**Background**

A team preparing a drive on the Moon needs a four-wheeled lunar micro rover for field trials on coastal dunes. Drivers will practise with it from a remote station, so it must show them its surroundings and report distances ahead. It works in air and runs from its own battery. Three rovers are needed a year. The maker is a small prototype machine shop that lays no composite laminate, and its tumbler is too small for long pieces.

**Goals**

- Drive 500 m over loose sand within two hours.
- Run for 3 hours on one charge, at a mean draw of 24 W from a 14.8 V supply.
- Turn on the spot.
- Keep all four wheels loaded where the ground under the front and rear wheels of a side differs by 100 mm, with opposite slopes on the two sides.
- Clear the ground by 120 mm under the body, on level ground.
- Let the driver see ahead, behind, left and right, and measure distances ahead.

**Constraints**

- Mass: 7 kg.
- Size, ready to drive: at most 680 mm long, 580 mm wide and 450 mm high, to fit the transport case.
- Handling: a hand's 100 N on any wheel, sideways on a rim, or down on the nose must do no damage. Nor may a blocked wheel.
- Environment: blowing sand, still air at 35 °C and full sun.
- Radio: the ground station works at 2.4 GHz and 900 MHz.
- Charging: the team's supplies give 19 to 24 V through a 5.5 x 2.1 mm plug.
- Service: the electronics must be reachable in the field without taking off wheels or suspension.

The designer's answer:

**What the dunes ask for**

Laminate would be the light choice for the body, but this shop can't lay it. I expect to end above 7 kg, so I size everything for 8 kg, or 78 N. A level rover puts about 20 N on each wheel. Handling is harsher: 100 N on a wheel 190 mm from its pivot makes 19 N m, and 7% more at the end of travel, which the margins must cover.

Distance is easy. At 10 rpm a 190 mm rim covers 0.19 x π x 10 / 60 = 0.1 m/s, so 500 m takes 84 minutes.

**Keeping four wheels on the sand**

A rigid chassis lifts a wheel on the first hump. Springs soft enough to follow 100 mm under 20 N a wheel would let the body wallow and the cameras with it. I put each side's two wheels on a rocker and couple the rockers, so that one rises as the other falls and the body keeps their mean pitch.

The wheelbase is 380 mm. A 100 mm difference needs asin(100/380) = 15.3° at each rocker; the stops stand at 18°. Wheels 230 mm across their grousers bring the length over the wheels to 610 mm. The pivot lies 190 mm above the ground, which leaves room for a deep body and its clearance. The body stands 4.5° nose-up.

A bar across the deck could couple the rockers, but its joints would sit in the sand and it would cross the side cameras' mounting. Four steel mitre gears in a closed case do the job inside the body.

**Turning by skidding**

Steered wheels would need four more drives and joints to seal. I drive the two sides at different speeds instead and pay in torque. If one wheel carries half the rover and grips with a friction of 0.9, it needs 0.9 x 39 N x 0.115 m = 4.0 N m. Each gearmotor gives 4.5 N m rated and 7 N m peak. Fifteen grousers, 20 mm high, bite into the sand.

**A drive inside each hub**

Motors in the body would need chains or shafts along moving arms. A 26 mm gearmotor on each wheel's axis needs only a cable. It sits in a turned aluminium housing between rocker and wheel.

A sideways shove of 100 N at the rim makes 9.5 N m. The gearhead shouldn't feel that, so the hub runs on two 30 x 42 x 7 bearings around the housing's nose. Their centres are only 13 mm apart, hence 9.5 / 0.013 = 730 N on each, against a rating of 2.9 kN. An Oldham coupling then passes torque alone. Its hub is quenched and tempered steel, because the gearhead's small flats press hard on it; a taper bush clamps the outer half to the wheel.

Each wheel is turned and milled from 6061. Three spokes run almost straight out and three dive inboard, so they meet the rim 27 mm apart and brace it against side loads. Even if one spoke took the 100 N shove alone, its root, 23 mm wide and 3.2 mm thick, would see 100 x 61 / 39 = 156 MPa. At twelve wheels a year, machining needs no special tooling.

**Rockers that carry twist and wires**

A rocker is one 13 mm piece of milled 6061. The wheel overhangs it, so 100 N at the rim's outer edge twists the arm with about 10 N m. The arm's narrow end is 16 mm wide with a 7 mm channel for the motor lead. As an open section it has a torsion constant of about 810 mm⁴, which gives 10,000 x 4.5 / 810 = 56 MPa. A wider channel would eat into the walls that carry this. The rocker is too long for the tumbler, so its edges are chamfered on the mill.

The half-shafts are 7075 tubes with an 11 mm bore, and the motor leads pass through with their plugs on. In the 17 mm shank, 19 N m gives 24 MPa of shear. A sideways shove on the rim's far side, 299 mm from the pivot, loads it harder: 100 x 299 / 398 = 75 MPa of bending. Two bearings carry each shaft, in a pivot block and in the differential's case. A two-eared lever on the shaft meets rubber pads on the frame at 18°.

The nose sets the gears' load. A hand's 100 N there acts 188 mm ahead of the pivot, which is 19 N m. Shared by two idlers at a mean tooth radius of 15.2 mm, it puts 19 / 2 / 0.0152 = 625 N on each idler's journal. That bends the 8 mm journal to about 140 MPa. The idler caps are 7075, which carries this more than three times over, hard anodised as a running surface.

**A skeleton under thin skins**

A frame milled from 6061, with a 3 mm floor and 12 mm ribs, takes the pivots, differential, battery and boards. The skins needn't locate any running gear.

The upper shell is 1.21 mm 5052 sheet, cut by laser and folded. It is also the radiator: polish turns sunlight away, and clear anodising, which isn't in the model yet, must be added to radiate heat. Straps of pure aluminium carry heat from the pivot blocks to its flanks. Nose, tail, belly and camera bridge have shapes that sheet can't follow, so they are printed in ABS and plated. Nose, tail and belly have 2 mm walls, thicker where screws bear. The widest ones are built across the printer bed's diagonal. M4 screws pass through 4.8 mm holes, since printed and bent pieces don't match to a tenth.

Lips bedded in silicone close the belly's seams. Felt rings guard pivots and hubs.

**Eyes, power and leads**

Four fixed cameras, tilted down 15° to the body, cover the four directions; a turning camera would add a joint and show one view at a time. A time-of-flight camera measures through the nose window. Two radios sit near the tail's antennas.

An 80 Wh pack at 24 W lasts 80 / 24 = 3.3 hours. It lies low behind the pivot, with the power board and its charger above. Two drive boards flank it, and the main board lies ahead of the pivot. Motor leads run along the rockers, through the half-shafts and up through a grommet in the differential's lid. No cable is exposed to the sand.

**Building it and opening it again**

The half-shafts, gears and case are built into one axle on the bench, then lowered onto the frame's dowels. Heat straps, sensor, boards and battery follow. The belly comes up from below. The rockers go on with their drives while the leads are threaded, and the lid closes over them. Then come nose, top and wheels.

For service, 16 M4 screws free the top with its tail, bridge and pivot hatches. It lifts past the rockers, and its camera and antenna leads have 200 mm to spare. The wheels stay on.

**Check against the brief**

- 500 m in two hours: met on paper, 84 minutes at nominal speed; slip in sand is to be tested.
- 3 hours at 24 W and 14.8 V: met on paper, 3.3 hours from the pack's nominal energy; an aged pack is to be tested.
- Turning on the spot: torque suffices; ploughing in deep sand is to be tested.
- 100 mm of ground difference: met, 15.3° of 18°.
- 120 mm under the body: met, 146 mm at the stern. The rocker ends beside the wheels clear only 85 mm.
- Views and distance: fitted in all four directions and ahead; picture coverage is to be tested, and so is the range camera's reach in full sun, which swamps its infrared light.
- Mass of 7 kg: missed. I estimate 7.9 kg, the price of aluminium and ABS skins. I see no cheap way to shed 0.9 kg: unless the team accepts 7.9 kg, the rover must be lightened before release. What has to be worked out is how much wheels, rockers, frame and skins can lose and still bear the loads above; the model still has the 7.9 kg build.
- Size: met, about 613 x 517 x 397 mm over antennas and screw heads, against 680 x 580 x 450 mm.
- Handling and blocked wheels: the metal parts worked out above stay well below yield, which is about 275 MPa for 6061-T6, or 160 in shear, and 500 for 7075-T6. The printed nose is to be tested. So are the gearhead's small flats under the 7 N m of a blocked wheel, and the stop pads: at the end of travel 20.4 N m at 40 mm puts 510 N on about 80 mm² of rubber, or 6.4 MPa. Plain rubber is commonly kept below about 5 MPa, so the pads and the lever's ears must first become larger, or the pads be made of harder polyurethane.
- Sand: seals are to be tested.
- Heat: I estimate just under 60 °C inside with the shell anodised, to be tested. Lithium cells are commonly allowed no more than that in discharge, so the pack's own circuit ends discharge at its cells' temperature limit; the test must show that this doesn't shorten the 3 hours. Whether the ABS skins suit the dunes isn't shown: bright plating sheds little heat and ABS softens near 100 °C, so their temperature in full sun must be worked out before release. They don't suit a lunar noon.
- Radio and charging: both bands and the 19 to 24 V socket are fitted; to be tested.
- Service: met, the top comes off alone; the key reaches its rear side screws between the grousers.

There is no brake. Shorted motor windings and gearing hold the rover. With the motor supply off, the drive boards' bridges alone would leave only the gearing's drag, and on a slope the rover could roll into someone. Each drive board therefore carries a relay for each motor, whose two resting contacts short the windings when the supply is off. A diode ahead of the bridges keeps a rolling wheel from feeding the relays' coils. What slope this holds is to be tested.

design.py (build123d, millimetres) builds the pieces and their assembly, and ends with product, the parts list, where each made piece names the folder of its shop programs. Its other words: bodies: what moves as one, the first standing still; joins: how the copies of a body hold; joints: a tree, each at 0 in the pose drawn; holds_by: the pair that keeps a setting, or hand, or load; lifted: off the floor for this move; stops: copies that meet at the end of a range; couples: gears, screws, belts and cables; rolls: how it runs on the floor; cables: drawn only; order: each copy with the way it comes from, and how far; show: about six seconds of the product at work; along: threaded on before the wire is fixed; yearly: how many are made in a year; spec: the ratings, loads, sizes and flows of such a product; drives: what moves each axis. Part 1 of 4:

FILE: design.py
"""Four-wheeled lunar micro rover: a faceted body on two rockers that a bevel differential couples, with a gearmotor in each wheel."""

import functools
import math

from build123d import *


# ---------------------------------------------------------------- layout
# The nose points to -x. Body sizes count from the rocker pivot, in the body's own level.
AXLE_X, AXLE_DROP, TIP_R = 190, 75, 115
PIVOT_Z = TIP_R + AXLE_DROP
NOSE_UP = 4.5
ROCKER_RANGE = 18
SIDES = (-1, 1)  # left, right
WHEEL_ANGLES = {"front left": 6, "rear left": 14, "front right": 102, "rear right": 126}

# ---------------------------------------------------------------- fasteners
PITCH = {2: 0.4, 2.5: 0.45, 3: 0.5, 4: 0.7}
CLEAR = {2: 2.4, 2.5: 2.9, 3: 3.4, 4: 4.8}  # ISO 273; coarse for M4, which joins the printed and bent shells
CAP_HEAD = {2: (3.8, 1.5), 2.5: (4.5, 2), 3: (5.5, 2.5)}  # ISO 4762: diameter, key
BUTTON_HEAD = {3: (5.7, 1.65, 2), 4: (7.6, 2.2, 2.5)}  # ISO 7380: diameter, height, key
SINK = 2.24  # ISO 10642: head over thread diameter
INSERT_L = {2: 3, 3: 4, 4: 6}
CLINCH_HOLE, STANDOFF_HOLE = 5.4, 4.2
DOWEL_D, DOWEL_L = 3, 8
WASHER = (9, 3.2, 0.8)  # ISO 7093 M3
CIRCLIPS = {30: (1.5, 28.6, 1.6), 17: (1, 16.2, 1.1), 15: (1, 14.3, 1.1)}  # DIN 471, by shaft: thickness, groove's diameter and width
LEAD_IN = 0.4
TIGHT, RING_TIGHT, SLIP = 0.02, 0.01, 0.02  # interference of dowels and hub bearings, and of the pivots' bearings; play of what slides on
FLATS_PLAY, BOUGHT_FLATS_PLAY = 0.05, 0.08  # across two flats; more where one of the pair is bought, and may be 0.06 off
EDGE_BREAK = 0.3  # a chamfer, where a piece is too long to be tumbled

# ---------------------------------------------------------------- wheel
WHEEL_Y, WHEEL_W = 182, 70
RIM_R, RIM_T = 95, 1.6
RIM_IN = RIM_R - RIM_T
GROUSERS, GROUSER_T = 15, 1.6
GROUSER_FILLET = 3.3  # root radius
RING_R, RING_BORE, RING_FROM, RING_TO = 32, 45, 54, 59
SPOKES, SPOKE_ROOT_W, SPOKE_TIP_W, SPOKE_T, SPOKE_FILLET = 6, 23, 16, 4, 3
SPOKE_TOP = RING_FROM + SPOKE_T
SLOPE_FROM, TERRACES, TERRACE_RUN, TERRACE_RISE = 34, 12, 4.4, 0.75
SLOPE_TO = SLOPE_FROM + (TERRACES - 1) * TERRACE_RUN  # a flat land for the cutter lies beyond
SPOKE_DIVE = 36
HUB_SCREWS, HUB_SCREW_R = 6, 25.5

# ---------------------------------------------------------------- wheel drive
ROCKER_Y, ROCKER_T, BOSS_D, BOSS_T, BOSS_ROOM_D = 144, 13, 60, 8, 60.6
HOUSING_Y = ROCKER_Y + BOSS_T
HOUSING_D, HOUSING_L, HOUSING_FLANGE_T, HOUSING_TUBE_L = 40, 89, 5, 60.7
HOUSING_SPIGOT_D, HOUSING_SPIGOT_L = 40, 1.5
HOUSING_SCREWS, HOUSING_SCREW_R, HOUSING_SCREW_SINK, HOUSING_CBORE_D = 6, 25, 3, 6
HOUSING_ROOM_D, HOUSING_ROOM_L, HOUSING_WALL, COLLAR_D = 37, 57, 3, 33
NOSE_ROOM_D, NOSE_ROOM_L = 26, 13  # the coupling turns in the housing's nose
HUB_BEARING, HUB_BEARING_Y, SPACER_L = (30, 42, 7), 217, 6  # 6806
CLIP_Y = HUB_BEARING_Y + 2 * HUB_BEARING[2] + SPACER_L
GEARHEAD_D, GEARHEAD_L, MOTOR_D, MOTOR_L = 26, 38, 22, 40  # motor with its encoder
PILOT_D, PILOT_L, OUTPUT_D, OUTPUT_FLATS, OUTPUT_FLATS_FROM, OUTPUT_L = 12, 2, 6, 5, 2.5, 12.5
MOTOR_SCREWS, MOTOR_SCREW_R = 4, 10
MOTOR_Y = HOUSING_Y + HOUSING_L - NOSE_ROOM_L - HOUSING_WALL
ENCODER_D, ENCODER_L, LEAD_EXIT = 20, 8, 1.8  # a flying lead leaves the encoder's side, this far from its end
HUB_Y, HUB_NECK_D, HUB_FLANGE_D, HUB_FLANGE_T = 213.5, 46, 60, 6
HUB_LIP_D, HUB_LIP_T, HUB_SHOULDER_D, HUB_SEAL_T, HUB_SEAL_BORE = 34.5, 1.5, 39, 1.5, 32
HUB_SEAT = WHEEL_Y + RING_FROM - HUB_Y
PLATE_Y = WHEEL_Y + RING_TO
HUB_L = PLATE_Y - HUB_Y - 0.3
PLATE_D, PLATE_T, PLATE_BOSS_D, PLATE_BOSS_H = 60, 3.5, 30, 11
PLATE_RECESS_D, PLATE_RECESS, TAPER_D, TAPER_ANGLE = 39.4, 0.6, 16, 5
BUSH_D, BUSH_T, BUSH_L, BUSH_GAP, BUSH_SLIT, BUSH_BORE, BUSH_FLATS = 29, 3, 10, 0.5, 0.8, 8, 7
BUSH_SCREWS, BUSH_SCREW_R, JACK_ANGLES = 5, 11.3, (72, 144, 288)
BUSH_Y = PLATE_Y + PLATE_BOSS_H + BUSH_GAP
# An Oldham coupling passes only torque from the gearhead to the wheel, which runs on its own bearings
COUPLING_D, COUPLING_NECK_D, COUPLING_NECK_L, COUPLING_FLANGE_T, DISC_T = 25, 11, 3.5, 2.5, 4
DOG_W, DOG_FROM, DOG_FILLET, DOG_PLAY, DOG_LEAD_IN = 5, 8.5, 1.3, 0.04, 0.3
RADIAL_FLOAT, END_FLOAT = 0.3, 0.55  # each way, and on each side of the disc
COUPLING_Y = MOTOR_Y + OUTPUT_FLATS_FROM
DISC_Y = COUPLING_Y + COUPLING_NECK_L + COUPLING_FLANGE_T + END_FLOAT
STUB_Y = DISC_Y + DISC_T + END_FLOAT

# ---------------------------------------------------------------- rocker
ARM_ANGLE = math.degrees(math.atan2(AXLE_DROP, AXLE_X))
ARM_L = math.hypot(AXLE_X, AXLE_DROP)
CROWN, SHOULDER, ARMPIT, ARCH = (15, 22), (59, -6.5), (49, -31.5), -24
ARM_TIP_W, ARM_FILLET, ARM_CHAMFER = 16, 3.5, 0.8
RIM_GAP = 36  # degrees on each side of the arm, where a chamfer mill can't reach the boss's rim
CHANNEL_W, CHANNEL_FLOOR, WELL_D, WELL_FLOOR = 7, 2, 36, 5
COVER_T, COVER_SLOPE, CAP_D, CAP_DEPTH = 10, 5, 43, 1.2
COVER_ROOM, COVER_WAY_L = 7, 46
COVER_SCREWS = [(s * x, y) for s in SIDES for x, y in ((26, 9), (35, -23.5))]
COVER_CBORE_D, COVER_CBORE, COVER_THREAD = 5, 2.6, 7.5
TAPE_T, TAPE_MARGIN, TAPE_FROM, TAPE_TO = 0.3, 0.5, 57.5, 176

# ---------------------------------------------------------------- half-shafts and differential
PIVOT_BEARING, CASE_BEARING = (17, 30, 7), (15, 24, 5)  # 6903, 6802
SHAFT_D, SHANK_D, SHAFT_END_D, SHAFT_FROM = 19, PIVOT_BEARING[0], CASE_BEARING[0], 11
SHAFT_BORE, SHAFT_MOUTH = 11, 0.6  # open from end to end, so that the motor leads pass with their plugs on
SHAFT_FLANGE_D, SHAFT_FLANGE_T, SHAFT_SPIGOT_D, SHAFT_SPIGOT_L = 32, 5, 15, 4.5
FLANGE_SCREW_R, FLANGE_SCREW_ANGLES = 12, (60, 120, 240, 300)
BLOCK_Y, BLOCK_T, BLOCK_HALF, BLOCK_R, BLOCK_FOOT = 109, 12, 36, 19, -16
BLOCK_LIP_D, BLOCK_SCREW_X, BLOCK_DOWEL_X = 27, 18, 8
PIVOT_BEARING_Y = BLOCK_Y + BLOCK_T - PIVOT_BEARING[2]
PIVOT_SEAL_D, PIVOT_SEAL_T = 30, 2.5  # felt between flange and hull, squeezed by a fifth
LEVER_Y, LEVER_T, LEVER_HUB_R, LEVER_FLATS, EAR_FROM, EAR_L, EAR_W, PAD_L, PAD_T = 60, 12, 13, 15.2, 34, 43, 4, 14, 3
GEAR_MODULE, GEAR_TEETH, GEAR_FACE, GEAR_BACK, GEAR_HUB_D, GEAR_FLATS = 1.5, 24, 8, 30, 26, 13.5
IDLER_BACK, IDLER_HUB_D, IDLER_BORE, IDLER_BUSH_L, IDLER_BUSH_FLANGE = 24, 24, 12, 12, (16, 2)
CASE_X, CASE_Y, CASE_TOP, CASE_FLOOR, CASE_ROOM_X, CASE_ROOM_Y, CASE_FILLET = 31, 38, 23, 1.5, 26, 30.5, 6.5
CASE_BEARING_Y, CASE_LIP_D, THRUST_T, END_PLAY = 32, 21, 0.38, 0.1
CASE_SCREWS = [(a * 26, s * 33) for a in SIDES for s in SIDES]
CASE_DOWELS = [(0, s * 34) for s in SIDES]
PORT_D, JOURNAL_D, JOURNAL_FROM = 39.5, 8, 11  # an idler goes in through each end wall, on the journal of its cap
IDLER_CAP_D, IDLER_CAP_FLATS, IDLER_CAP_T, IDLER_CAP_RECESS = 53, 44, 2.5, (32, 4)
CAP_SCREW_R, CAP_SCREW_ANGLES = 23, (30, 150, 210, 330)
HARD_COAT = 0.04  # what hard anodising adds to a diameter
ECLIP_D, ECLIP_T, ECLIP_GROOVE_D, ECLIP_GROOVE_W = 14, 0.9, 7, 1
LID_T, GROMMET_HOLE, GROMMET_BORE, GROMMET_D, GROMMET_LIP = 1.52, 16, 12, 21, 2
P_CLIP_D, P_CLIP_W, P_CLIP_T, P_CLIP_HOLE, P_CLIP_REACH, P_CLIP_END, P_CLIP_LEGS = 6, 10, 1.2, 4.4, 11, 16, 2.6

# ---------------------------------------------------------------- body
# The shop lays no laminate: the upper shell is bent aluminium, and nose, tail and hull are printed and plated
DECK, BEVEL, CREASE, WAIST, BILGE, KEEL = (68, 146), (82, 141), (95, 99.5), (137, 21.5), (137, -15), (127, -30)  # y, z
SECTION = [DECK, BEVEL, CREASE, WAIST, BILGE, KEEL]
DECK_Z, FLOOR_Z, SIDE_Y = DECK[1], KEEL[1], WAIST[0]
WALL, SHEET, SEAM, GLUE_GAP = 2, 1.21, 0.3, 0.5
FIT, REST = 0.3, 0.1  # play where one shell slides into another, and where one only lies on another
GUIDE_L, GUIDE_ANGLE, GUIDE_CORNER = 3, 25, 2.5  # lead-ins of tongue, apron, skirts and hatches
LAP_L, LAP_T = 6, 1.4  # lips behind the belly's seams, bedded in silicone against sand
NOSE_SEAM = [(-128, DECK_Z), (-128, BEVEL[1]), (-121, CREASE[1]), (-85, WAIST[1]), (-85, FLOOR_Z)]  # x, z
STERN, TRANSOM, RAMP_X, QUARTER_X = (225, 60), (222, 9), 178, 140
TAIL_LINE = [STERN, (227, CREASE[1]), (244, BEVEL[1]), (222, DECK_Z)]
TAIL_SEAM = [(222.5, STERN[1]), (222.5, CREASE[1]), (212, BEVEL[1]), (212, DECK_Z)]
BILGE_FROM_X, BILGE_FLOOR, HULL_FILLET = 100, (165, 102), 10
RIM_Z, HATCH_FROM, HATCH_TO, SHAFT_HOLE = 23, -38, 36, SHAFT_D + 2
SKIRT_Y, SKIRT_Z, SKIRT_FROM, SKIRT_TO = SIDE_Y - WALL - FIT, 5, -66, 139
SKIRT_TABS, KICK_Z, KICK_L, KICK_ANGLE = ((-62, -46), (100, 120)), 3.5, 6, 20  # tabs, bent inward, lead the skirts into the hull
CHINE_Z, UPSTAND_FROM = -3, -42  # behind each hatch the hull stands up to the skirt
TONGUE_L, TONGUE_T = 14, 7
RUNNER_T, RUNNERS, RUNNER_TO = 4, ((46, 58), (95, SIDE_Y)), 140  # thick strips of the floor, where it is screwed to the frame
SKIRT_SCREWS = [(-55, 16), (51, 16), (131, 16)]
HATCH_SCREWS = [(-30, 12), (28, 12)]
DECK_SCREW_Y, FLANK_SCREW_Z, JAW_SCREW_Z = 39, (110, 56), 5
QUARTER_SCREW, TAIL_SCREW = (213, 48), (50, 53)
NOSE_POINTS = {
    "crown": (-148, 38, 142), "root": (-181, 30, 130), "forehead": (-209, 39, 112), "brow": (-199, 39, 101),
    "lintel": (-186, 44, 92), "sill": (-179, 45, 26), "groove": (-175, 43, 13), "lip": (-184, 44, 2),
    "underlip": (-183, 44, -5), "chin": (-156, 50, FLOOR_Z), "ridge": (-169, 68, 123), "temple": (-185, 61, 100),
    "cheekbone": (-148, 89, 86), "eye": (-168, 73, 94), "jowl": (-131, 100, 51), "dimple": (-153, 82, 48),
    "scoop": (-118, 102, 62), "jamb": (-181, 53, 91), "nook": (-168, 64, 45), "shelf": (-146, 99, 29),
    "corner": (-149, 105, 15), "jaw": (-146, 104, -15), "mouth": (-178, 55, -14), "throat": (-139, 93, FLOOR_Z),
    **{name: (x, *at) for name, x, at in zip(("deck", "bevel", "crease", "waist", "bilge", "keel"), [p[0] for p in NOSE_SEAM[:4] + NOSE_SEAM[3:]], SECTION)},
}
NOSE_SPINE = "deck crown root forehead brow lintel sill groove lip underlip chin keel bilge waist crease bevel"
NOSE_FACETS = [
    "deck crown ridge bevel", "crown root forehead ridge", "forehead temple ridge", "forehead brow temple",
    "bevel ridge cheekbone crease", "ridge temple eye cheekbone", "brow lintel jamb temple", "temple jamb eye",
    "jamb nook dimple eye", "eye dimple jowl cheekbone", "cheekbone jowl scoop crease", "crease scoop waist",
    "lintel sill nook jamb", "sill shelf dimple nook", "dimple shelf jowl", "scoop jowl waist", "jowl shelf corner waist",
    "sill groove shelf", "groove lip corner shelf", "lip underlip mouth", "lip mouth jaw corner", "underlip chin mouth",
    "mouth chin throat jaw", "corner jaw bilge waist", "jaw throat keel bilge", "chin keel throat",
]
BEZEL_FOOT, BEZEL_TOP, BEZEL_H, WINDOW_MOUTH, WINDOW_THROAT = (86, 65), (76, 63), 3, (65, 56), (53, 44)

# ---------------------------------------------------------------- camera pods
CAMERA_TILT = 15
FRONT_EYE, SIDE_EYE, REAR_EYE = (-223, 0, 146), (0, 93, 149), (225, 0, 149)  # middles of the hoods' seats
FRONT_POD = (19, 25, 20, 38, 60)  # half width at the top and at the foot, top and foot from the seat's middle, depth
SIDE_POD = (19, 23, 21, 25, 40)
SIDE_POD_TOE = 21.5  # this far below the seat's middle the pod ends on the flank, with a land of 1.5 in place of a feather edge
REAR_POD = (21, 24, 19, 22, 34)
FRONT_ROOF, SIDE_ROOF, REAR_ROOF, POD_CHAMFER = (3.5, 54), (1, 37), (3.5, 49), 4  # flat land over the hood's inserts, and slope behind it
BRIDGE_H, BRIDGE_HALF, BRIDGE_BEVEL, BRIDGE_LAND, BRIDGE_POINT, BRIDGE_ROOT_Y = 6.5, 11, 4, 0.8, 9, 57
BRIDGE_SCREWS = [(a * 9.5, s * 60) for a in SIDES for s in SIDES]
DECK_SLOT_Y, DECK_SLOT = 50, (7, 20)
HOOD_W, HOOD_T, HOOD_ROOT_W, HOOD_D, HOOD_H, HOOD_SCREW_SPAN = 36, 2, 31, 20, 19, 29
LENS_D, CAMERA_W, CAMERA_T = 16, 22, 5
CAMERA_SINK, CAMERA_GASKET_T, HOOD_RECESS = 0.3, 3, 1.8  # foam, squeezed by 30%, holds each camera down
REAR_NOTCH_W, REAR_POD_TOE = 39, 195.5
REAR_WAY_W = 8  # for the rear camera's lead
DECK_NOTCH_D = 12  # under the rear pod, so that the deck's cut edge lies behind the walls of that way
ANTENNA_Y, ANTENNA_Z, ANTENNA_D, ANTENNA_L, ANTENNA_OFF = 20, 113, 10, 128, 7
SMA_D, SMA_HOLE, SMA_L, SMA_WASHER, SMA_NUT = 6.35, 6.7, 11, (10.2, 6.5, 0.6), (8, 2)  # long SMA bulkhead, 1/4-36; its plug takes 4.3 of thread
ANTENNA_PAD = (76, 26, 6)  # the wall is thick under the antennas
ANTENNA_BASE, ANTENNA_SINK, ANTENNA_PLAY = 9, 3.5, 0.2  # the square base sits in a pocket, so that the whip can't turn
SWITCH_AT, SWITCH_CUT, PORT_AT, PORT_HOLE, JACK_AT, JACK_HOLE = (-12, 27), (19.4, 13), (16, 27), 12.2, (-70, 19), 8.2  # y, z

# ---------------------------------------------------------------- frame and equipment
FRAME_Z, FRAME_T, FRAME_H = FLOOR_Z + RUNNER_T, 3, 12
SEAT_Z, RIB_Z = FRAME_Z + FRAME_T, FRAME_Z + FRAME_H
FRAME_HALF, FRAME_FRONT, FRAME_REAR, FRAME_FILLET = BLOCK_Y + BLOCK_T, -137, 140, 5
BAY_X, RIB_W, RAIL_Y, POST_D = 36.3, 7, 52, 8
HULL_SCREWS = [(x, s * y) for s in SIDES for x, y in ((-70, RAIL_Y), (-BAY_X - RIB_W / 2, 112), (90, RAIL_Y), (90, 104))]
BATTERY, BATTERY_X = (92, 96, 36), 90
TRAY_POSTS = [(x, s * RAIL_Y) for x in (54, 126) for s in SIDES]
TRAY_POST_H, BOARD_POST_H, TRAY_STUD_H = 30, 6, 8
TRAY_Z, TRAY_T, TRAY_FROM, TRAY_TO, TRAY_HALF = RIB_Z + TRAY_POST_H, 1.52, 47, 192, 60
CUSHION = (BATTERY[0] - 8, BATTERY[1] - 4, 4.5)
BOARD_T = 1.6
MAIN_BOARD, MAIN_HOLES, MAIN_X = (76, 114), (66, 2 * RAIL_Y), -83
DRIVE_BOARD, DRIVE_HOLES, DRIVE_AT = (86, 52), (62, 34), (90, 87)
POWER_BOARD, POWER_HOLES = (84, 88), (74, 78)
MAIN_SOCKETS = {"left camera": (-32, -37), "front camera": (-32, -13), "range": (-32, 13), "right camera": (-32, 37),
                "left radio": (32, -38), "service": (32, 21.5), "trunk": (32, 0), "rear camera": (32, -20), "right radio": (32, 38)}
DRIVE_SOCKETS = {"motor A": (-36, 0), "motor B": (36, 0), "trunk": (0, 20)}
POWER_SOCKETS = {"battery": (18, 2), "switch": (5, -16), "charge": (37, -28), "main": (-36, 0), "left": (0, -39), "right": (0, 39)}
RADIO, RADIO_AT, RADIO_SPAN = (34, 34, 9), (166, 40), 41
SENSOR, SENSOR_X, SENSOR_Z, SENSOR_SPAN = (46, 62, 56), -125, 60, (44, 40)
SENSOR_GASKET, SENSOR_GAP = (61, 54, 4), 2.8
BRACKET_T, BRACKET_W, BRACKET_TOP, BRACKET_SCREW, BRACKET_HOLE = 2.28, 56, 88, (-133.5, 18), 26
BRACKET_DOWEL_Y, BRACKET_DOWEL_SINK = 9, 5.5
BRACKET_DOWEL_HOLES = (DOWEL_D + SLIP, 3.2)  # the reamed one locates the bracket; the drilled one only aims it, and has room for the dowels' distance
# Boards and sensor give their heat to the frame, and a strap takes it from each pivot block through a soft pad to the shell's flank
STRAP_W, STRAP_T, STRAP_L, STRAP_SLOT, STRAP_SCREWS = 64, 1.52, 36, 26, [(s * 22, -8) for s in SIDES]
GAP_PAD, GAP_PAD_FROM, GAP_PAD_SQUEEZE = (60, 30, 3), 4, 0.6


# ================================================================ helpers
UP, DOWN = (Align.CENTER, Align.CENTER, Align.MIN), (Align.CENTER, Align.CENTER, Align.MAX)


def sin(a):
    return math.sin(math.radians(a))


def cos(a):
    return math.cos(math.radians(a))


def tan(a):
    return math.tan(math.radians(a))


def ring_of(r, count, start=0):
    return [(r * cos(start + 360 * k / count), r * sin(start + 360 * k / count)) for k in range(count)]


def corners_of(span, at=(0, 0)):
    return [(at[0] + a * span[0] / 2, at[1] + b * span[1] / 2) for a in SIDES for b in SIDES]


def along(line, z):
    """The first coordinate of a line of (u, z) points at the height z."""
    (u0, z0), (u1, z1) = min(zip(line, line[1:]), key=lambda ab: abs(ab[0][1] - z) + abs(ab[1][1] - z) - abs(ab[0][1] - ab[1][1]) + (ab[0][1] == ab[1][1]) * 999)
    return u0 + (u1 - u0) * (z - z0) / (z1 - z0)


def broken(points):
    """A polygon whose corners (u, v, c) are chamfered by c."""
    out = []
    for before, p, after in zip(points[-1:] + points[:-1], points, points[1:] + points[:1]):
        if len(p) == 2:
            out.append(p)
            continue
        out += [tuple(p[i] + (q[i] - p[i]) * p[2] / math.dist(p[:2], q[:2]) for i in (0, 1)) for q in (before, after)]
    return out


def inset(points, amounts):
    """A polygon with each side moved inward by its own amount; side k runs from point k to the next."""
    way = math.copysign(1, sum(a[0] * b[1] - a[1] * b[0] for a, b in zip(points, points[1:] + points[:1])))
    lines = []
    for a, b, amount in zip(points, points[1:] + points[:1], amounts):
        nu, nv = (way * (a[1] - b[1]) / math.dist(a, b), way * (b[0] - a[0]) / math.dist(a, b))
        lines.append((nu, nv, nu * a[0] + nv * a[1] + amount))
    return [((c * e - b * f) / (a * e - b * d), (a * f - c * d) / (a * e - b * d)) for (a, b, c), (d, e, f) in zip(lines[-1:] + lines[:-1], lines)]


def both_sides(half):
    return [*half, *[(-u, v) for u, v in reversed(half)]]


def mirrored_y(half):
    return [*half, *[(x, -y) for x, y in reversed(half)]]


def lathe_section(profile):
    with BuildSketch(Plane.XZ) as section:
        Polygon(*broken(profile), align=None)
    return section.sketch


def turned(profile):
    with BuildPart() as piece:
        revolve(lathe_section(profile), axis=Axis.Z)
    return piece.part


def tube(outer, inner, length, edge=0.2):
    return [(inner / 2, 0, edge), (outer / 2, 0, edge), (outer / 2, length, edge), (inner / 2, length, edge)]


def flat_ring(outer, inner, thickness):
    with BuildPart() as ring:
        with BuildSketch():
            Circle(outer / 2)
            Circle(inner / 2, mode=Mode.SUBTRACT)
        extrude(amount=thickness)
    return ring.part


def flatted(d, across):
    """A round section with two flats, which look along y."""
    with BuildSketch() as section:
        Circle(d / 2)
        Rectangle(2 * d, across, mode=Mode.INTERSECT)
    return section.sketch


def broached(d, across, place, depth):
    """A hole with two flats and a lead-in, down the z axis of a place."""
    with Locations(place):
        CounterSinkHole(across / 2 - 0.1, (d + LEAD_IN) / 2, depth, 90)
    extrude(place * flatted(d, across), amount=-depth, mode=Mode.SUBTRACT)


def cut_flats(d, across, start, end):
    """Two flats on a shaft that lies along z."""
    with Locations(*[(0, s * (across + d) / 2, (start + end) / 2) for s in SIDES]):
        Box(2 * d, d, abs(end - start), mode=Mode.SUBTRACT)


def cut_groove(root, width, start):
    revolve(lathe_section([(r, start + z) for r, z, _ in tube(root + 4, root, width)]), axis=Axis.Z, mode=Mode.SUBTRACT)


def bore(places, d, depth, start=0.0):
    """Round holes that go down the z axis of each place."""
    with Locations(*[place * Pos(0, 0, -start) for place in places]):
        Cylinder(d / 2, depth - start, align=(Align.CENTER, Align.CENTER, Align.MAX), mode=Mode.SUBTRACT)


def break_mouths(places, d):
    with Locations(*places):
        Cone(d / 2, d / 2 + EDGE_BREAK, EDGE_BREAK, align=DOWN, mode=Mode.SUBTRACT)


def flat_at(points, z, down=False):
    return [Location((x, y, z), (180 * down, 0, 0)) for x, y in points]


def facing(at, normal):
    """A place on a wall: z along the outward normal, x level."""
    level = Vector(0, 0, 1).cross(Vector(normal))
    return Plane(at, x_dir=level if level.length > 1e-6 else (1, 0, 0), z_dir=normal).location


def sunk(places, depth):
    return [place * Pos(0, 0, -depth) for place in places]


# ================================================================ wheel and drive
def spoke_half_width(x):
    return (SPOKE_ROOT_W + (SPOKE_TIP_W - SPOKE_ROOT_W) * (x - RING_R) / (RIM_IN - RING_R)) / 2


@functools.cache
def wheel_window(into=0.0):
    """The opening between the spoke on the x axis and the next; it may reach into rim and ring."""
    pitch = 360 / SPOKES
    with BuildSketch() as window:
        Circle(RIM_IN + into)
        Circle(RING_R - into, mode=Mode.SUBTRACT)
        edge = [(x, spoke_half_width(x)) for x in (0, 2 * RIM_R)]
        for way, turn in ((1, 0), (-1, pitch)):
            Polygon(*[(x, way * y) for x, y in [*edge, (edge[1][0], 2 * RIM_R), (0, 2 * RIM_R)]], align=None, rotation=turn, mode=Mode.INTERSECT)
        fillet(window.vertices(), SPOKE_FILLET)
    return window.sketch


@functools.cache
def wheel_tread():
    with BuildSketch() as tread:
        Circle(RIM_R)
        with PolarLocations(RIM_R, GROUSERS):
            Rectangle(2 * (TIP_R - RIM_R) + 1, GROUSER_T)
        Circle(TIP_R, mode=Mode.INTERSECT)
        fillet([v for v in tread.vertices() if abs(math.hypot(v.X, v.Y) - RIM_R) < 0.01 and min(math.dist((v.X, v.Y), p) for p in ring_of(RIM_R, GROUSERS)) > 0.5], GROUSER_FILLET)
        Circle(RIM_IN, mode=Mode.SUBTRACT)
    return tread.sketch


# Outboard faces of the two kinds of spoke, as (distance from the axle, height)
TERRACED = [(0, SPOKE_TOP), *[(SLOPE_FROM + k * TERRACE_RUN, SPOKE_TOP - (k + j) * TERRACE_RISE) for k in range(TERRACES) for j in (0, 1)], (RIM_R, SPOKE_TOP - TERRACES * TERRACE_RISE)]
DIVING = [(0, SPOKE_TOP), (SLOPE_FROM, SPOKE_TOP), (SLOPE_TO, SPOKE_TOP - SPOKE_DIVE), (RIM_R, SPOKE_TOP - SPOKE_DIVE)]


def wheel_spoke(face):
    half = 180 / SPOKES
    with BuildPart() as spoke:
        with BuildSketch():
            Polygon(*mirrored_y([(RING_R / 2, RING_R / 2 * tan(half - 2)), (RING_R, RING_R * tan(half - 2)), (TIP_R, SPOKE_TIP_W)]), align=None)
            Circle(RIM_IN + RIM_T / 2, mode=Mode.INTERSECT)
            Circle(RING_R - 1, mode=Mode.SUBTRACT)
            with Locations(Rot(0, 0, 0), Rot(0, 0, -2 * half)):
                add(wheel_window(0.02), mode=Mode.SUBTRACT)
        extrude(amount=WHEEL_W)
        with BuildSketch(Plane.XZ):
            Polygon(*face, *[(x, z - SPOKE_T) for x, z in reversed(face)], align=None)
        extrude(amount=RIM_R, both=True, mode=Mode.INTERSECT)
    return spoke.part


def make_wheel():
    terraced, diving = wheel_spoke(TERRACED), wheel_spoke(DIVING)
    with BuildPart() as wheel:
        revolve(lathe_section([(RING_BORE / 2, RING_FROM, LEAD_IN), (RING_R, RING_FROM), (RING_R, RING_TO), (RING_BORE / 2, RING_TO)]), axis=Axis.Z)
        extrude(wheel_tread(), amount=WHEEL_W)
        with PolarLocations(0, SPOKES // 2):
            add(terraced)
        with PolarLocations(0, SPOKES // 2, start_angle=360 / SPOKES):
            add(diving)
        bore(flat_at(ring_of(HUB_SCREW_R, HUB_SCREWS), RING_TO), CLEAR[3], RING_TO - RING_FROM)
    return wheel.part


HUB_SHOULDER, HUB_BORE = HUB_BEARING_Y - HUB_Y, HUB_BEARING[1] - TIGHT
HUB_PROFILE = [
    (HUB_LIP_D / 2, 0), (HUB_NECK_D / 2, 0, LEAD_IN), (HUB_NECK_D / 2, HUB_SEAT - HUB_FLANGE_T), (HUB_FLANGE_D / 2, HUB_SEAT - HUB_FLANGE_T, LEAD_IN),
    (HUB_FLANGE_D / 2, HUB_SEAT), (RING_BORE / 2 - 0.02, HUB_SEAT), (RING_BORE / 2 - 0.02, HUB_L, LEAD_IN), (HUB_BORE / 2, HUB_L, LEAD_IN),
    (HUB_BORE / 2, HUB_SHOULDER), (HUB_SHOULDER_D / 2, HUB_SHOULDER), (HUB_SHOULDER_D / 2, HUB_LIP_T), (HUB_LIP_D / 2, HUB_LIP_T)]


def make_hub():
    with BuildPart() as hub:
        revolve(lathe_section(HUB_PROFILE), axis=Axis.Z)
        bore(flat_at(ring_of(HUB_SCREW_R, HUB_SCREWS), HUB_SEAT), 3, HUB_FLANGE_T)
    return hub.part


def taper_r(below_boss):
    return TAPER_D / 2 - below_boss * tan(TAPER_ANGLE)


PLATE_PROFILE = [
    (PLATE_RECESS_D / 2, CLIP_Y - PLATE_Y), (HUB_BORE / 2 - 0.03, CLIP_Y - PLATE_Y, 0.3), (HUB_BORE / 2 - 0.03, 0), (PLATE_D / 2, 0),
    (PLATE_D / 2, PLATE_T, 0.6), (PLATE_BOSS_D / 2, PLATE_T), (PLATE_BOSS_D / 2, PLATE_BOSS_H, LEAD_IN), (taper_r(0), PLATE_BOSS_H),
    (taper_r(PLATE_BOSS_H - PLATE_RECESS), PLATE_RECESS), (PLATE_RECESS_D / 2, PLATE_RECESS)]
BUSH_SCREW_AT = ring_of(BUSH_SCREW_R, BUSH_SCREWS, 180 / BUSH_SCREWS)
JACK_AT_BUSH = [(BUSH_SCREW_R * cos(a), BUSH_SCREW_R * sin(a)) for a in JACK_ANGLES]


def make_hub_plate():
    with BuildPart() as plate:
        revolve(lathe_section(PLATE_PROFILE), axis=Axis.Z)
        bore(flat_at(ring_of(HUB_SCREW_R, HUB_SCREWS), PLATE_T), CLEAR[3], PLATE_T)
        bore(flat_at(BUSH_SCREW_AT, PLATE_BOSS_H), 3, PLATE_BOSS_H)
    return plate.part


BUSH_PROFILE = [(0, -BUSH_L), (taper_r(BUSH_L - BUSH_GAP), -BUSH_L, LEAD_IN), (taper_r(-BUSH_GAP), 0), (BUSH_D / 2, 0), (BUSH_D / 2, BUSH_T), (0, BUSH_T)]


def make_taper_bush():
    with BuildPart() as bush:
        revolve(lathe_section(BUSH_PROFILE), axis=Axis.Z)
        broached(BUSH_BORE, BUSH_FLATS, Location((0, 0, -BUSH_L), (180, 0, 0)), BUSH_L + BUSH_T)
        bore(flat_at(BUSH_SCREW_AT, BUSH_T), CLEAR[3], BUSH_T)
        bore(flat_at(JACK_AT_BUSH, BUSH_T), 2.5, BUSH_T)  # jacking threads
        Box(BUSH_D, BUSH_SLIT, 3 * BUSH_L, align=(Align.MIN, Align.CENTER, Align.CENTER), mode=Mode.SUBTRACT)  # filled with silicone against sand once it is tight
    return bush.part


def dogs(angles, width=DOG_W - DOG_PLAY, start=DOG_FROM, end=COUPLING_D / 2):
    """Radial keys of the coupling, or the slots that they slide in."""
    with BuildSketch() as keys:
        with Locations(*[Rot(0, 0, angle) * Pos(start + COUPLING_D / 2, 0) for angle in angles]):
            RectangleRounded(COUPLING_D, width, DOG_FILLET)
        Circle(end, mode=Mode.INTERSECT)
    return keys.sketch


def dog_crown(angles, way):
    """A pair of dogs with their lead-ins, which stand up or down from z = 0."""
    with BuildPart() as crown:
        extrude(dogs(angles), amount=DISC_T, dir=(0, 0, way))
        chamfer(crown.edges().group_by(Axis.Z, reverse=way > 0)[0], DOG_LEAD_IN)
    return crown.part


HUB_DOGS, STUB_DOGS = (45, 225), (135, 315)
COUPLING_FACE = COUPLING_NECK_L + COUPLING_FLANGE_T
COUPLING_PROFILE = [(0, 0), (COUPLING_NECK_D / 2, 0, DOG_LEAD_IN), (COUPLING_NECK_D / 2, COUPLING_NECK_L), (COUPLING_D / 2, COUPLING_NECK_L, DOG_LEAD_IN), (COUPLING_D / 2, COUPLING_FACE),
                    (COUPLING_NECK_D / 2, COUPLING_FACE), (COUPLING_NECK_D / 2, COUPLING_FACE + DISC_T, DOG_LEAD_IN), (0, COUPLING_FACE + DISC_T)]
COUPLING_BORE = (OUTPUT_D + SLIP, OUTPUT_FLATS + BOUGHT_FLATS_PLAY)


def make_coupling_hub():
    crown = dog_crown(HUB_DOGS, 1)
    with BuildPart() as hub:
        revolve(lathe_section(COUPLING_PROFILE), axis=Axis.Z)
        with Locations((0, 0, COUPLING_FACE)):
            add(crown)
        broached(*COUPLING_BORE, Rot(180, 0, 0), COUPLING_FACE + DISC_T)
    return hub.part


DISC_PROFILE = tube(COUPLING_D, COUPLING_NECK_D + 2 * RADIAL_FLOAT, DISC_T, DOG_LEAD_IN)


def disc_slots(angles):
    return dogs(angles, DOG_W, DOG_FROM - RADIAL_FLOAT, COUPLING_D / 2 + 2)


def make_coupling_disc():
    with BuildPart() as disc:
        revolve(lathe_section(DISC_PROFILE), axis=Axis.Z)
        extrude(disc_slots(HUB_DOGS + STUB_DOGS), amount=DISC_T, mode=Mode.SUBTRACT)
    return disc.part


STUB_SEAT, STUB_L, STUB_R = PLATE_Y + PLATE_RECESS - STUB_Y, BUSH_Y - STUB_Y, (BUSH_BORE - SLIP) / 2
STUB_PROFILE = [(0, 0), (COUPLING_D / 2, 0), (COUPLING_D / 2, STUB_SEAT, DOG_LEAD_IN), (STUB_R, STUB_SEAT), (STUB_R, STUB_L, LEAD_IN), (0, STUB_L)]


def make_drive_stub():
    """The coupling's outer half; the taper bush grips its shank."""
    crown = dog_crown(STUB_DOGS, -1)
    with BuildPart() as stub:
        revolve(lathe_section(STUB_PROFILE), axis=Axis.Z)
        add(crown)
        cut_flats(BUSH_BORE, BUSH_FLATS - FLATS_PLAY, STUB_SEAT + LEAD_IN, STUB_L)
    return stub.part


JOURNAL_R, COLLAR_TO, GROOVE_AT = (HUB_BEARING[0] - SLIP / 2) / 2, HUB_BEARING_Y - HOUSING_Y, CLIP_Y - HOUSING_Y
MOTOR_SEAT, NOSE_FLOOR = MOTOR_Y - HOUSING_Y, HOUSING_L - NOSE_ROOM_L
HOUSING_PROFILE = [
    (HOUSING_ROOM_D / 2, -HOUSING_SPIGOT_L, 0.3), (HOUSING_SPIGOT_D / 2 - 0.02, -HOUSING_SPIGOT_L, 0.3), (HOUSING_SPIGOT_D / 2 - 0.02, 0), (BOSS_D / 2, 0),
    (BOSS_D / 2, HOUSING_FLANGE_T, LEAD_IN), (HOUSING_D / 2, HOUSING_FLANGE_T), (HOUSING_D / 2, HOUSING_TUBE_L, LEAD_IN), (COLLAR_D / 2, HOUSING_TUBE_L),
    (COLLAR_D / 2, COLLAR_TO, 0.2), (JOURNAL_R, COLLAR_TO), (JOURNAL_R, HOUSING_L, LEAD_IN), (NOSE_ROOM_D / 2, HOUSING_L, LEAD_IN), (NOSE_ROOM_D / 2, NOSE_FLOOR), (PILOT_D / 2, NOSE_FLOOR),
    (PILOT_D / 2, MOTOR_SEAT), (GEARHEAD_D / 2 + 0.2, MOTOR_SEAT), (GEARHEAD_D / 2 + 0.2, HOUSING_ROOM_L, 1), (HOUSING_ROOM_D / 2, HOUSING_ROOM_L)]
MOTOR_SCREW_AT = ring_of(MOTOR_SCREW_R, MOTOR_SCREWS, 45)


def make_motor_housing():
    with BuildPart() as housing:
        revolve(lathe_section(HOUSING_PROFILE), axis=Axis.Z)
        cut_groove(*CIRCLIPS[HUB_BEARING[0]][1:], GROOVE_AT)
        bore(flat_at(ring_of(HOUSING_SCREW_R, HOUSING_SCREWS), HOUSING_FLANGE_T), 3, HOUSING_FLANGE_T)
        bore(flat_at(MOTOR_SCREW_AT, NOSE_FLOOR), CLEAR[2.5], HOUSING_WALL)
    return housing.part


SPACER_PROFILE = tube(HUB_BEARING[1] - 0.1, HUB_SHOULDER_D, SPACER_L)


def make_bearing_spacer():
    return turned(SPACER_PROFILE)


def make_hub_seal():
    return flat_ring(HUB_SHOULDER_D, HUB_SEAL_BORE, HUB_SEAL_T)


# ================================================================ rocker
def on_arm(side, distance, across=0.0):
    """A point at a distance from the pivot along an arm, and across it upward."""
    return side * (distance * cos(ARM_ANGLE) + across * sin(ARM_ANGLE)), across * cos(ARM_ANGLE) - distance * sin(ARM_ANGLE)


AXLES = [(s * AXLE_X, -AXLE_DROP) for s in SIDES]
FLANGE_SCREW_AT = [(FLANGE_SCREW_R * cos(a), FLANGE_SCREW_R * sin(a)) for a in FLANGE_SCREW_ANGLES]
HOUSING_SCREW_AT = [(x + u, y + v) for x, y in AXLES for u, v in ring_of(HOUSING_SCREW_R, HOUSING_SCREWS)]


@functools.cache
def saddle():
    """The middle of the rocker, which is also its cover's outline."""
    with BuildSketch() as outline:
        with BuildLine():
            Polyline(*both_sides([ARMPIT, SHOULDER, CROWN]))
            ThreePointArc((-ARMPIT[0], ARMPIT[1]), (0, ARCH), ARMPIT)
        make_face()
    return outline.sketch


@functools.cache
def rocker_outline():
    with BuildSketch() as outline:
        add(saddle())
        for s in SIDES:
            Polygon((s * ARMPIT[0], ARMPIT[1]), on_arm(s, ARM_L - BOSS_D / 3, -ARM_TIP_W / 2), on_arm(s, ARM_L - BOSS_D / 3, ARM_TIP_W / 2), (s * SHOULDER[0], SHOULDER[1]), align=None)
        with Locations(*AXLES):
            Circle(BOSS_D / 2)
        fillet([v for v in outline.vertices() if ARM_L - BOSS_D < math.hypot(v.X, v.Y) < ARM_L - BOSS_D / 2 + 2], ARM_FILLET)
        fillet([v for v in outline.vertices() if math.dist((abs(v.X), v.Y), SHOULDER) < 0.01], 4 * ARM_FILLET)
    return outline.sketch


def arm_slots(start, end, width):
    with BuildSketch() as slots:
        for s in SIDES:
            SlotCenterPoint(on_arm(s, (start + end) / 2), on_arm(s, end), width)
    return slots.sketch


def arm_field(start, end, margin):
    """A stretch of an arm that stays a margin inside its edges, as (along, across)."""
    root = [(x * cos(ARM_ANGLE) - y * sin(ARM_ANGLE), x * sin(ARM_ANGLE) + y * cos(ARM_ANGLE)) for x, y in (ARMPIT, SHOULDER)]
    lower, upper = [[(v, u), (s * ARM_TIP_W / 2, ARM_L - BOSS_D / 3)] for s, (u, v) in zip(SIDES, root)]
    return [(start, along(lower, start) + margin), (end, along(lower, end) + margin), (end, along(upper, end) - margin), (start, along(upper, start) - margin)]


@functools.cache
def rocker_channels():
    """The motor leads' ways; the arms stay solid beside them, since the overhung wheels twist them."""
    return arm_slots(WELL_D / 2, ARM_L, CHANNEL_W)


def make_rocker():
    with BuildPart() as rocker:
        extrude(rocker_outline(), amount=ROCKER_T)
        chamfer(rocker.faces().sort_by(Axis.Z)[0].edges(), ARM_CHAMFER)
        chamfer(rocker.faces().sort_by(Axis.Z)[-1].edges(), EDGE_BREAK)
        bore(flat_at(AXLES, ROCKER_T), BOSS_ROOM_D, ROCKER_T - BOSS_T)
        break_mouths(flat_at(AXLES, ROCKER_T), BOSS_ROOM_D)
        for x, y in AXLES:
            with BuildSketch(Plane(Location((x, y, BOSS_T), (0, 0, math.degrees(math.atan2(-y, -x)) + RIM_GAP)) * Plane.XZ.location)):
                Polygon((BOSS_D / 2 - 2 * EDGE_BREAK, EDGE_BREAK), (BOSS_D / 2 + EDGE_BREAK, -2 * EDGE_BREAK), (BOSS_D / 2 + EDGE_BREAK, EDGE_BREAK), align=None)
            revolve(axis=Axis((x, y, 0), (0, 0, 1)), revolution_arc=360 - 2 * RIM_GAP, mode=Mode.SUBTRACT)
        bore(flat_at(AXLES, ROCKER_T), HOUSING_SPIGOT_D, ROCKER_T - CHANNEL_FLOOR)
        bore(flat_at([(0, 0)], ROCKER_T), WELL_D, ROCKER_T - WELL_FLOOR)
        with BuildSketch(Plane.XY.offset(CHANNEL_FLOOR)):
            add(rocker_channels())
        extrude(amount=ROCKER_T, mode=Mode.SUBTRACT)
        bore(flat_at([(0, 0)], WELL_FLOOR), SHAFT_SPIGOT_D, WELL_FLOOR)
        bore(flat_at(FLANGE_SCREW_AT, WELL_FLOOR), CLEAR[3], WELL_FLOOR)
        bore(flat_at([(0, FLANGE_SCREW_R)], WELL_FLOOR), DOWEL_D - TIGHT, WELL_FLOOR)
        bore(flat_at(COVER_SCREWS, ROCKER_T), 2.5, COVER_THREAD)
        with Locations(*flat_at(HOUSING_SCREW_AT, 0, down=True)):
            CounterBoreHole(CLEAR[3] / 2, HOUSING_CBORE_D / 2, HOUSING_SCREW_SINK, BOSS_T)
        break_mouths(flat_at(HOUSING_SCREW_AT, 0, down=True), HOUSING_CBORE_D)
    return rocker.part

def make_rocker_cover():
    with BuildPart() as cover:
        extrude(saddle(), amount=COVER_T)
        for s in SIDES:  # the ends slope down to the arms
            end = Vector(s * (SHOULDER[0] - ARMPIT[0]), SHOULDER[1] - ARMPIT[1]).normalized()
            split(bisect_by=Plane((s * ARMPIT[0], ARMPIT[1], COVER_T - COVER_SLOPE), z_dir=(s * end.Y, -s * end.X, 1)), keep=Keep.BOTTOM)
        bore(flat_at([(0, 0)], COVER_T), CAP_D, CAP_DEPTH)
        bore(flat_at([(0, 0)], 0, down=True), WELL_D, COVER_ROOM)
        extrude(arm_slots(0, COVER_WAY_L, CHANNEL_W), amount=COVER_ROOM, mode=Mode.SUBTRACT)
        with Locations(*flat_at(COVER_SCREWS, COVER_T)):
            CounterBoreHole(CLEAR[2.5] / 2, COVER_CBORE_D / 2, COVER_CBORE, COVER_T)
    return cover.part


def make_channel_tape():
    with BuildPart() as tape:
        with BuildSketch():
            Polygon(*arm_field(TAPE_FROM, TAPE_TO, TAPE_MARGIN), align=None)
        extrude(amount=TAPE_T)
    return tape.part


# ================================================================ pivots and differential
GEAR_R = GEAR_MODULE * GEAR_TEETH / 2
GEAR_TOE = 1 - GEAR_FACE * cos(45) / GEAR_R  # size of the teeth at their small end
GEAR_ROOT = -1.25 * GEAR_MODULE - 0.2
GEAR_FRONT = (GEAR_R - GEAR_ROOT * sin(45)) * GEAR_TOE

# The bearings slide onto the shaft. Its step and the side gear's circlip locate it at the case; the pivot bearing floats
SHAFT_TO, SHAFT_STEP, SHAFT_SHOULDER = ROCKER_Y + SHAFT_SPIGOT_L, CASE_BEARING_Y + CASE_BEARING[2], BLOCK_Y + BLOCK_T + END_PLAY
END_R, SHANK_R, SPIGOT_R = (SHAFT_END_D - SLIP / 2) / 2, (SHANK_D - SLIP / 2) / 2, SHAFT_SPIGOT_D / 2 - 0.02
SHAFT_PROFILE = [
    (SHAFT_BORE / 2, SHAFT_FROM, SHAFT_MOUTH), (END_R, SHAFT_FROM, LEAD_IN), (END_R, SHAFT_STEP), (SHANK_R, SHAFT_STEP, 0.3), (SHANK_R, SHAFT_SHOULDER), (SHAFT_D / 2, SHAFT_SHOULDER, 0.3),
    (SHAFT_D / 2, ROCKER_Y - SHAFT_FLANGE_T), (SHAFT_FLANGE_D / 2, ROCKER_Y - SHAFT_FLANGE_T, LEAD_IN), (SHAFT_FLANGE_D / 2, ROCKER_Y), (SPIGOT_R, ROCKER_Y),
    (SPIGOT_R, SHAFT_TO, LEAD_IN), (SHAFT_BORE / 2, SHAFT_TO, SHAFT_MOUTH)]
SHAFT_FLATS = [(SHAFT_END_D, GEAR_FLATS - BOUGHT_FLATS_PLAY, CASE_ROOM_Y), (SHANK_D, LEVER_FLATS - FLATS_PLAY, LEVER_Y + LEVER_T)]  # diameter, across, end: for side gear and stop lever
SHAFT_GROOVES = [(d, face - CIRCLIPS[d][2]) for d, face in ((SHAFT_END_D, GEAR_FRONT), (SHANK_D, LEVER_Y))]  # shaft, start


def clocked(points, side):
    """The flange's holes are turned against the flats, which sets the body nose-up on level rockers."""
    a = -side * NOSE_UP
    return [(x * cos(a) - y * sin(a), x * sin(a) + y * cos(a)) for x, y in points]


def half_shaft(side):
    with BuildPart() as shaft:
        revolve(lathe_section(SHAFT_PROFILE), axis=Axis.Z)
        for d, start in SHAFT_GROOVES:
            cut_groove(*CIRCLIPS[d][1:], start)
        for d, across, end in SHAFT_FLATS:
            cut_flats(d, across, 0, end)
        bore(flat_at(clocked(FLANGE_SCREW_AT, side), ROCKER_Y), 3, SHAFT_FLANGE_T)
        bore(flat_at(clocked([(0, FLANGE_SCREW_R)], side), ROCKER_Y), DOWEL_D + SLIP, SHAFT_FLANGE_T)
    return shaft.part


def make_left_half_shaft():
    return half_shaft(-1)


def make_right_half_shaft():
    return half_shaft(1)


@functools.cache
def block_outline():
    foot = math.hypot(BLOCK_HALF, BLOCK_FOOT)
    touch = math.degrees(math.atan2(BLOCK_FOOT, BLOCK_HALF) + math.acos(BLOCK_R / foot))
    with BuildSketch() as outline:
        with BuildLine():
            x, y = BLOCK_R * cos(touch), BLOCK_R * sin(touch)
            Polyline(*both_sides([(x, y), (BLOCK_HALF, BLOCK_FOOT), (BLOCK_HALF, SEAT_Z)]))
            ThreePointArc((-x, y), (0, BLOCK_R), (x, y))
        make_face()
    return outline.sketch


FOOT_THREAD, FOOT_DOWEL = 9, DOWEL_L - FRAME_T + 0.6


def make_pivot_block():
    with BuildPart() as block:
        extrude(block_outline(), amount=BLOCK_T)
        outboard = flat_at([(0, 0)], BLOCK_T)
        bore(outboard, BLOCK_LIP_D, BLOCK_T)
        with Locations(*outboard):  # the heat strap shuts the bearing in
            CounterSinkHole((PIVOT_BEARING[1] - RING_TIGHT) / 2, PIVOT_BEARING[1] / 2 + LEAD_IN, PIVOT_BEARING[2], 90)
        bore(flat_at(STRAP_SCREWS, BLOCK_T), 3, BLOCK_T)
        under = lambda x: [facing((s * x, SEAT_Z, BLOCK_T / 2), (0, -1, 0)) for s in SIDES]
        bore(under(BLOCK_SCREW_X), 3, FOOT_THREAD)
        bore(under(BLOCK_DOWEL_X), DOWEL_D + SLIP, FOOT_DOWEL)
    return block.part


def make_pivot_seal():
    return flat_ring(PIVOT_SEAL_D, SHAFT_D, PIVOT_SEAL_T)


def make_thrust_washer():
    """It takes the side gear's thrust; its thickness is picked to set the mesh."""
    return flat_ring(GEAR_HUB_D, SHAFT_END_D + 0.3, THRUST_T)


LEVER_R = -RIB_Z - PAD_T  # at the end of the rocker's travel an ear lies flat on its pad, on a rib of the frame
LEVER_BORE = (SHANK_D + SLIP / 2, LEVER_FLATS)
PADS = [(a * (BAY_X + RIB_W / 2), s * (LEVER_Y + LEVER_T / 2)) for s in SIDES for a in SIDES]


@functools.cache
def lever_outline():
    raised = lambda x, y: (x * cos(ROCKER_RANGE) - y * sin(ROCKER_RANGE), x * sin(ROCKER_RANGE) + y * cos(ROCKER_RANGE))
    heel, toe, tip = raised(EAR_FROM, -LEVER_R), raised(EAR_L, -LEVER_R), raised(EAR_L, EAR_W - LEVER_R)
    touch = lambda p, way: ring_of(LEVER_HUB_R, 1, math.degrees(math.atan2(p[1], p[0]) + way * math.acos(LEVER_HUB_R / math.hypot(*p))))[0]
    ear = [touch(heel, -1), heel, toe, tip, touch(tip, 1)]
    with BuildSketch() as outline:
        with BuildLine():
            for s in SIDES:
                Polyline(*[(s * x, y) for x, y in ear])
            for (x, y), crown in ((ear[0], -LEVER_HUB_R), (ear[-1], LEVER_HUB_R)):
                ThreePointArc((-x, y), (0, crown), (x, y))
        make_face()
    return outline.sketch


def make_stop_lever():
    with BuildPart() as lever:
        extrude(lever_outline(), amount=LEVER_T, dir=(0, 0, 1))
        broached(*LEVER_BORE, Pos(0, 0, LEVER_T), LEVER_T)
    return lever.part


def make_stop_pad():
    with BuildPart() as pad:
        with BuildSketch():
            RectangleRounded(RIB_W, PAD_L, 1)
        extrude(amount=PAD_T)
    return pad.part


def case_walls():
    with BuildSketch() as walls:
        RectangleRounded(2 * CASE_X, 2 * CASE_Y, 3)
        RectangleRounded(2 * CASE_ROOM_X, 2 * CASE_ROOM_Y, CASE_FILLET, mode=Mode.SUBTRACT)
    return walls.sketch


CAP_SCREW_AT = [(CAP_SCREW_R * cos(a), CAP_SCREW_R * sin(a)) for a in CAP_SCREW_ANGLES]
CASE_ENDS = [facing((a * CASE_X, 0, 0), (a, 0, 0)) for a in SIDES]


def make_differential_case():
    with BuildPart() as case:
        with BuildSketch(Plane.XY.offset(SEAT_Z)):
            add(case_walls())
        extrude(amount=CASE_TOP - SEAT_Z)
        with Locations((0, 0, SEAT_Z)):  # the floor keeps grease in and grit out
            Box(2 * CASE_ROOM_X + 1, 2 * CASE_ROOM_Y + 1, CASE_FLOOR, align=UP)
        cheeks = [facing((0, s * CASE_Y, 0), (0, s, 0)) for s in SIDES]
        bore(cheeks, CASE_LIP_D, CASE_Y)
        with Locations(*cheeks):
            CounterSinkHole((CASE_BEARING[1] - RING_TIGHT) / 2, CASE_BEARING[1] / 2 + LEAD_IN, CASE_Y - CASE_BEARING_Y, 90)
        with Locations(*CASE_ENDS):
            CounterSinkHole(PORT_D / 2, PORT_D / 2 + LEAD_IN, CASE_X - CASE_ROOM_X, 90)
        bore([end * Pos(*at) for end in CASE_ENDS for at in CAP_SCREW_AT], 3, CASE_X - CASE_ROOM_X)
        bore(flat_at(CASE_SCREWS, CASE_TOP), 3, FOOT_THREAD)
        bore(flat_at(CASE_SCREWS, SEAT_Z, down=True), 3, FOOT_THREAD)
        bore(flat_at(CASE_DOWELS, SEAT_Z, down=True), DOWEL_D + SLIP, FOOT_DOWEL)
    return case.part


def make_differential_lid():
    with BuildPart() as lid:
        with BuildSketch():
            RectangleRounded(2 * CASE_X, 2 * CASE_Y + 2, 3)
            Circle(GROMMET_HOLE / 2, mode=Mode.SUBTRACT)
            with Locations(*CASE_SCREWS):
                Circle(CLEAR[3] / 2, mode=Mode.SUBTRACT)
        extrude(amount=LID_T)
    return lid.part


# Along z from the middle of the differential
CAP_FACE, CAP_BACK, ECLIP_GROOVE_AT = IDLER_BACK + IDLER_BUSH_FLANGE[1] + END_PLAY, CASE_X + IDLER_CAP_T, GEAR_FRONT - END_PLAY - ECLIP_GROOVE_W
CAP_JOURNAL_R, CAP_SPIGOT_R = (JOURNAL_D - HARD_COAT - 0.03) / 2, (PORT_D - HARD_COAT - SLIP) / 2
CAP_PROFILE = [(0, JOURNAL_FROM), (CAP_JOURNAL_R, JOURNAL_FROM, LEAD_IN), (CAP_JOURNAL_R, CAP_FACE), (CAP_SPIGOT_R, CAP_FACE, LEAD_IN), (CAP_SPIGOT_R, CASE_X),
               (IDLER_CAP_D / 2, CASE_X), (IDLER_CAP_D / 2, CAP_BACK), (0, CAP_BACK)]


def make_idler_cap():
    with BuildPart() as cap:
        revolve(lathe_section(CAP_PROFILE), axis=Axis.Z)
        cut_groove(ECLIP_GROOVE_D, ECLIP_GROOVE_W, ECLIP_GROOVE_AT)
        cut_flats(IDLER_CAP_D, IDLER_CAP_FLATS, CASE_X, CAP_BACK)
        bore(flat_at([(0, 0)], CAP_BACK), *IDLER_CAP_RECESS)
        bore(flat_at(CAP_SCREW_AT, CAP_BACK), CLEAR[3], IDLER_CAP_T)
    return cap.part


# ================================================================ body shells
def section(top=0.0, side=0.0):
    """The body's cross-section, drawn in by top above the waist and by side below it."""
    return inset(both_sides(SECTION), [top] * 3 + [side] * 5 + [top] * 4)


def lengthwise(outline, start, end, radius=0.0):
    """A prism along x over an outline of (y, z); a radius rounds its four shoulders."""
    with BuildPart() as prism:
        with BuildSketch(Plane.YZ.offset(start)) as across:
            Polygon(*outline, align=None)
            if radius:
                fillet(across.vertices().sort_by(Axis.Y)[-4:], radius)
        extrude(amount=end - start)
    return prism.part


def crosswise(outline, half=2 * SIDE_Y):
    """A prism along y over an outline of (x, z)."""
    with BuildPart() as prism:
        with BuildSketch(Plane.XZ):
            Polygon(*outline, align=None)
        extrude(amount=half, both=True)
    return prism.part


def shifted(line, by):
    return [(x + by, z) for x, z in line]


def band(line, start, end):
    """What lies between two copies of a seam line, and beyond its ends."""
    way = math.copysign(20, line[0][1] - line[-1][1])
    line = [(line[0][0], line[0][1] + way), *line[1:-1], (line[-1][0], line[-1][1] - way)]
    return crosswise([*shifted(line, start), *reversed(shifted(line, end))])


def on_flank(x, z, side):
    y = along(SECTION, z)
    return facing((x, side * y, z), (0, side, y - along(SECTION, z + 1)))


def on_tail(y, z, line=(TRANSOM, *TAIL_LINE[:3])):
    x = along(line, z)
    return facing((x, y, z), (1, 0, x - along(line, z + 1)))


QUARTER_SLOPE = (SIDE_Y - along(SECTION, STERN[1])) / (STERN[0] - QUARTER_X)


def quarter_y(x):
    return SIDE_Y - (x - QUARTER_X) * QUARTER_SLOPE


def behind_seam(z):
    return along(NOSE_SEAM, z) + TONGUE_L / 2


SHELL_SEATS = [*[facing((behind_seam(DECK_Z), s * DECK_SCREW_Y, DECK_Z), (0, 0, 1)) for s in SIDES], *[on_flank(behind_seam(z), z, s) for s in SIDES for z in FLANK_SCREW_Z]]
JAW_SEATS = [on_flank(behind_seam(JAW_SCREW_Z), JAW_SCREW_Z, s) for s in SIDES]
SKIRT_SEATS = [on_flank(x, z, s) for screws in (SKIRT_SCREWS, HATCH_SCREWS) for s in SIDES for x, z in screws]
STERN_SEATS = [*[facing((QUARTER_SCREW[0], s * quarter_y(QUARTER_SCREW[0]), QUARTER_SCREW[1]), (QUARTER_SLOPE, s, 0)) for s in SIDES], *[on_tail(s * TAIL_SCREW[0], TAIL_SCREW[1]) for s in SIDES]]
ANTENNA_SEATS = [on_tail(s * ANTENNA_Y, ANTENNA_Z) for s in SIDES]
SWITCH_SEAT, PORT_SEAT, JACK_SEAT = on_tail(*SWITCH_AT), on_tail(*PORT_AT), on_tail(*JACK_AT)
EYES = [facing(at, (u * cos(CAMERA_TILT), v * cos(CAMERA_TILT), -sin(CAMERA_TILT))) for at, u, v in
        ((FRONT_EYE, -1, 0), ((0, -SIDE_EYE[1], SIDE_EYE[2]), 0, -1), (SIDE_EYE, 0, 1), (REAR_EYE, 1, 0))]  # front, left, right, rear
HOOD_SCREW_AT = corners_of((HOOD_SCREW_SPAN, HOOD_SCREW_SPAN))
CAMERA_LEAD_DROP = 3

# The upper shell's outer face across the body, and its edges as (x, z)
SKIRT_TOP = along([(z, y) for y, z in (CREASE, WAIST)], SKIRT_Y)
